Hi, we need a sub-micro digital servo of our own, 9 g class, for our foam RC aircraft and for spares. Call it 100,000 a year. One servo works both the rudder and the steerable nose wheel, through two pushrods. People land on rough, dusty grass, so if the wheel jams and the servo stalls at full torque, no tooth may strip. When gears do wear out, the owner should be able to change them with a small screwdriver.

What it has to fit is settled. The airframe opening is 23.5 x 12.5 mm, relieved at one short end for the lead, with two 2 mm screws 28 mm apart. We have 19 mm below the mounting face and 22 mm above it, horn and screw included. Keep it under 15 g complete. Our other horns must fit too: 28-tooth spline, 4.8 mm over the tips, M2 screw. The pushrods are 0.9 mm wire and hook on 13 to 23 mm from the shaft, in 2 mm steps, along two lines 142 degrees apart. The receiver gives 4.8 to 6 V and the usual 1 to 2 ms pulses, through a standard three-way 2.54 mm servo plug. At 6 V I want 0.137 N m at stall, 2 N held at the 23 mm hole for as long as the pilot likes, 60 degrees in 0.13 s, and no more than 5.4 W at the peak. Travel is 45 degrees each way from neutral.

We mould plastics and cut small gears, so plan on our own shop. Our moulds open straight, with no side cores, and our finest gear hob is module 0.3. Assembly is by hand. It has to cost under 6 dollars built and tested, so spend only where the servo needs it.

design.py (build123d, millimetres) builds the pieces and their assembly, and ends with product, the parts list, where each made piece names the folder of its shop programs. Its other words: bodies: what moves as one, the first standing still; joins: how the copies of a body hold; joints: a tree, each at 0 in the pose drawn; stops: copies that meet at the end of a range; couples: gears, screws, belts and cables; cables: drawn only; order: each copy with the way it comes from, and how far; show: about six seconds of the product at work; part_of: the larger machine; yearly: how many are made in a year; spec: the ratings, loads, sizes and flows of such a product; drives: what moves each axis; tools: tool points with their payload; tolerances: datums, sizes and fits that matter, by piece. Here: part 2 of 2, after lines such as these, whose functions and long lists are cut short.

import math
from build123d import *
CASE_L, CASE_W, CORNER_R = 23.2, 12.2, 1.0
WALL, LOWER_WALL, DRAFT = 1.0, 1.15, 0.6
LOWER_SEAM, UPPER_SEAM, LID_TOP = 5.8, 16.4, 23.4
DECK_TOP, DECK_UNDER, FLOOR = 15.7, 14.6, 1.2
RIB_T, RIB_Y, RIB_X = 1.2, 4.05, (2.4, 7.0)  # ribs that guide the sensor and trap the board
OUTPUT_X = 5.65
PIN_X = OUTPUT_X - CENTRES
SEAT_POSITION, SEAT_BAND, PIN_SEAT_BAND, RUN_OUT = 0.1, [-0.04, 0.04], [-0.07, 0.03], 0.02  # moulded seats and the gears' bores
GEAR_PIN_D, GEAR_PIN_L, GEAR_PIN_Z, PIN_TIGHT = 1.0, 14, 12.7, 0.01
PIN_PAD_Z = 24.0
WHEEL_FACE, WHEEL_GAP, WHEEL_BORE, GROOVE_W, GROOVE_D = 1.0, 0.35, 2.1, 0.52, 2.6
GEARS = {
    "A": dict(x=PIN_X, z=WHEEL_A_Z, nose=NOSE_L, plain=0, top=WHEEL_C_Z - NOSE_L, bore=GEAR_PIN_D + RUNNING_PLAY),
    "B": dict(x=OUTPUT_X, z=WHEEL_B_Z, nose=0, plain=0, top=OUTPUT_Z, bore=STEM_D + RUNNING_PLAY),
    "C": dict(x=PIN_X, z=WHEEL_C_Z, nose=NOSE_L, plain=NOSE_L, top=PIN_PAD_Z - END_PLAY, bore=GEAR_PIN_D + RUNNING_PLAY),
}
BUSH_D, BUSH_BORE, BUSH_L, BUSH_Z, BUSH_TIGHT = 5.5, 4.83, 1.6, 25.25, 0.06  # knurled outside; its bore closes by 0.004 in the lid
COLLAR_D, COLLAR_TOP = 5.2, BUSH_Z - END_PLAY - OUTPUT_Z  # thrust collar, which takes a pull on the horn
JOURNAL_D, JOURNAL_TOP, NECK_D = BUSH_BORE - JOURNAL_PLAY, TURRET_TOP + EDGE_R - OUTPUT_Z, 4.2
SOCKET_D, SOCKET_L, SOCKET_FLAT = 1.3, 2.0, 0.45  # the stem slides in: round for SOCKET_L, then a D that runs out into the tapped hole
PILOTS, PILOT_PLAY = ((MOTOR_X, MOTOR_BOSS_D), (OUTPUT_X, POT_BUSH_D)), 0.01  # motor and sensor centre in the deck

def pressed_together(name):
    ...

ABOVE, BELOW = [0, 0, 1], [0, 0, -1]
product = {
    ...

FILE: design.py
    # The deck's three seats set the lower gears' centres, and the lid's two those of the last mesh; teeth run true to their bores.
    # The drawn play, the seats' position and the run-out add up to 0.12, which the meshes bear
    "tolerances": {
        "Middle case": {"datums": [[PIN_X, RIB_Y, DECK_TOP], [PIN_X, 0, GEAR_PIN_Z + WALL]],
                        "features": [{"at": [PIN_X, 0, GEAR_PIN_Z + WALL], "d": GEAR_PIN_D - PIN_TIGHT, "size": PIN_SEAT_BAND},
                                     *[{"at": [x, 0, DECK_TOP - 0.5], "d": d + 2 * PILOT_PLAY, "size": SEAT_BAND, "position": SEAT_POSITION} for x, d in PILOTS]]},
        "Top case": {"datums": [[PIN_X, (CASE_W - WALL) / 2, UPPER_SEAM], [PIN_X, 0, PIN_PAD_Z + WALL]],
                     "features": [{"at": [PIN_X, 0, PIN_PAD_Z + WALL], "d": GEAR_PIN_D, "size": PIN_SEAT_BAND},
                                  {"at": [OUTPUT_X, 0, BUSH_Z + BUSH_L / 2], "d": BUSH_D - BUSH_TIGHT, "size": SEAT_BAND, "position": SEAT_POSITION}]},
        "Output gear": {"features": [{"at": [0, 0, (COLLAR_TOP + JOURNAL_TOP) / 2], "d": JOURNAL_D, "size": "h7"},
                                     {"at": [0, 0, SOCKET_L / 2], "d": SOCKET_D, "position": RUN_OUT}]},
        **{f"Pinion {name}": {"features": [{"at": [0, 0, WHEEL_FACE], "d": g["bore"], "size": "H8", "position": RUN_OUT}]} for name, g in GEARS.items()},
    },
    # The output gear slides down the stem, flat to flat, until it rests on pinion B; so the sensor's centre lies midway between the stops.
    "order": [
        {"put": ["Middle case-1"]},
        {"group": "motor", "steps": [{"put": ["Motor-1", "Motor shaft-1"]}, {"put": ["Motor pinion-1"], "from": ABOVE, "travel": 3}]},
        {"put": ["@motor"], "from": BELOW, "travel": 16},
        {"put": ["Potentiometer-1", "Potentiometer shaft-1"], "from": BELOW, "travel": 20},
        {"put": ["Gear pin-1"], "from": ABOVE, "travel": 10},
        *[step for name in GEARS for step in (pressed_together(name), {"put": [f"@gear {name}"], "from": ABOVE, "travel": 12})],
        {"group": "output gear", "steps": [{"put": ["Output gear-1"]}, {"put": ["Stop pin-1"], "from": BELOW, "travel": 6}, {"put": ["Spline sleeve-1"], "from": ABOVE, "travel": 4}]},
        {"put": ["@output gear"], "from": ABOVE, "travel": 8},
        {"group": "lid", "steps": [{"put": ["Top case-1"]}, {"put": ["Output bush-1"], "from": BELOW, "travel": 12}]},
        {"put": ["@lid"], "from": ABOVE, "travel": 18},
        {"put": ["Control board-1"], "from": BELOW, "travel": 5},
        {"put": ["Bottom cover-1"], "from": BELOW, "travel": 6},
        {"put": [f"Case screw-{n}" for n in range(1, 5)], "from": BELOW, "travel": 22},
        {"put": ["Label-1"], "from": ABOVE, "travel": 12},
        {"put": ["Horn-1"], "from": ABOVE, "travel": 6},
        {"put": ["Horn screw-1"], "from": ABOVE, "travel": 7},
        {"put": ["Plug housing-1", "Plug contact-1", "Plug contact-2", "Plug contact-3"], "from": ABOVE, "travel": 10},
    ],
    "show": [
        {"move": {"output": 60}, "seconds": 1},
        {"move": {"output": -60}, "seconds": 1.5},
        {"move": {"output": 20}, "seconds": 0.8},
        {"move": {"output": -20}, "seconds": 0.6},
        {"move": {"output": 80}, "seconds": 1.1},
        {"move": {"output": 0}, "seconds": 1},
    ],
    "spec": {"grams": 12, "volts": 6, "watts": 4.8, "loads": [{"joint": "output", "newton_metres": 0.137}]},
}
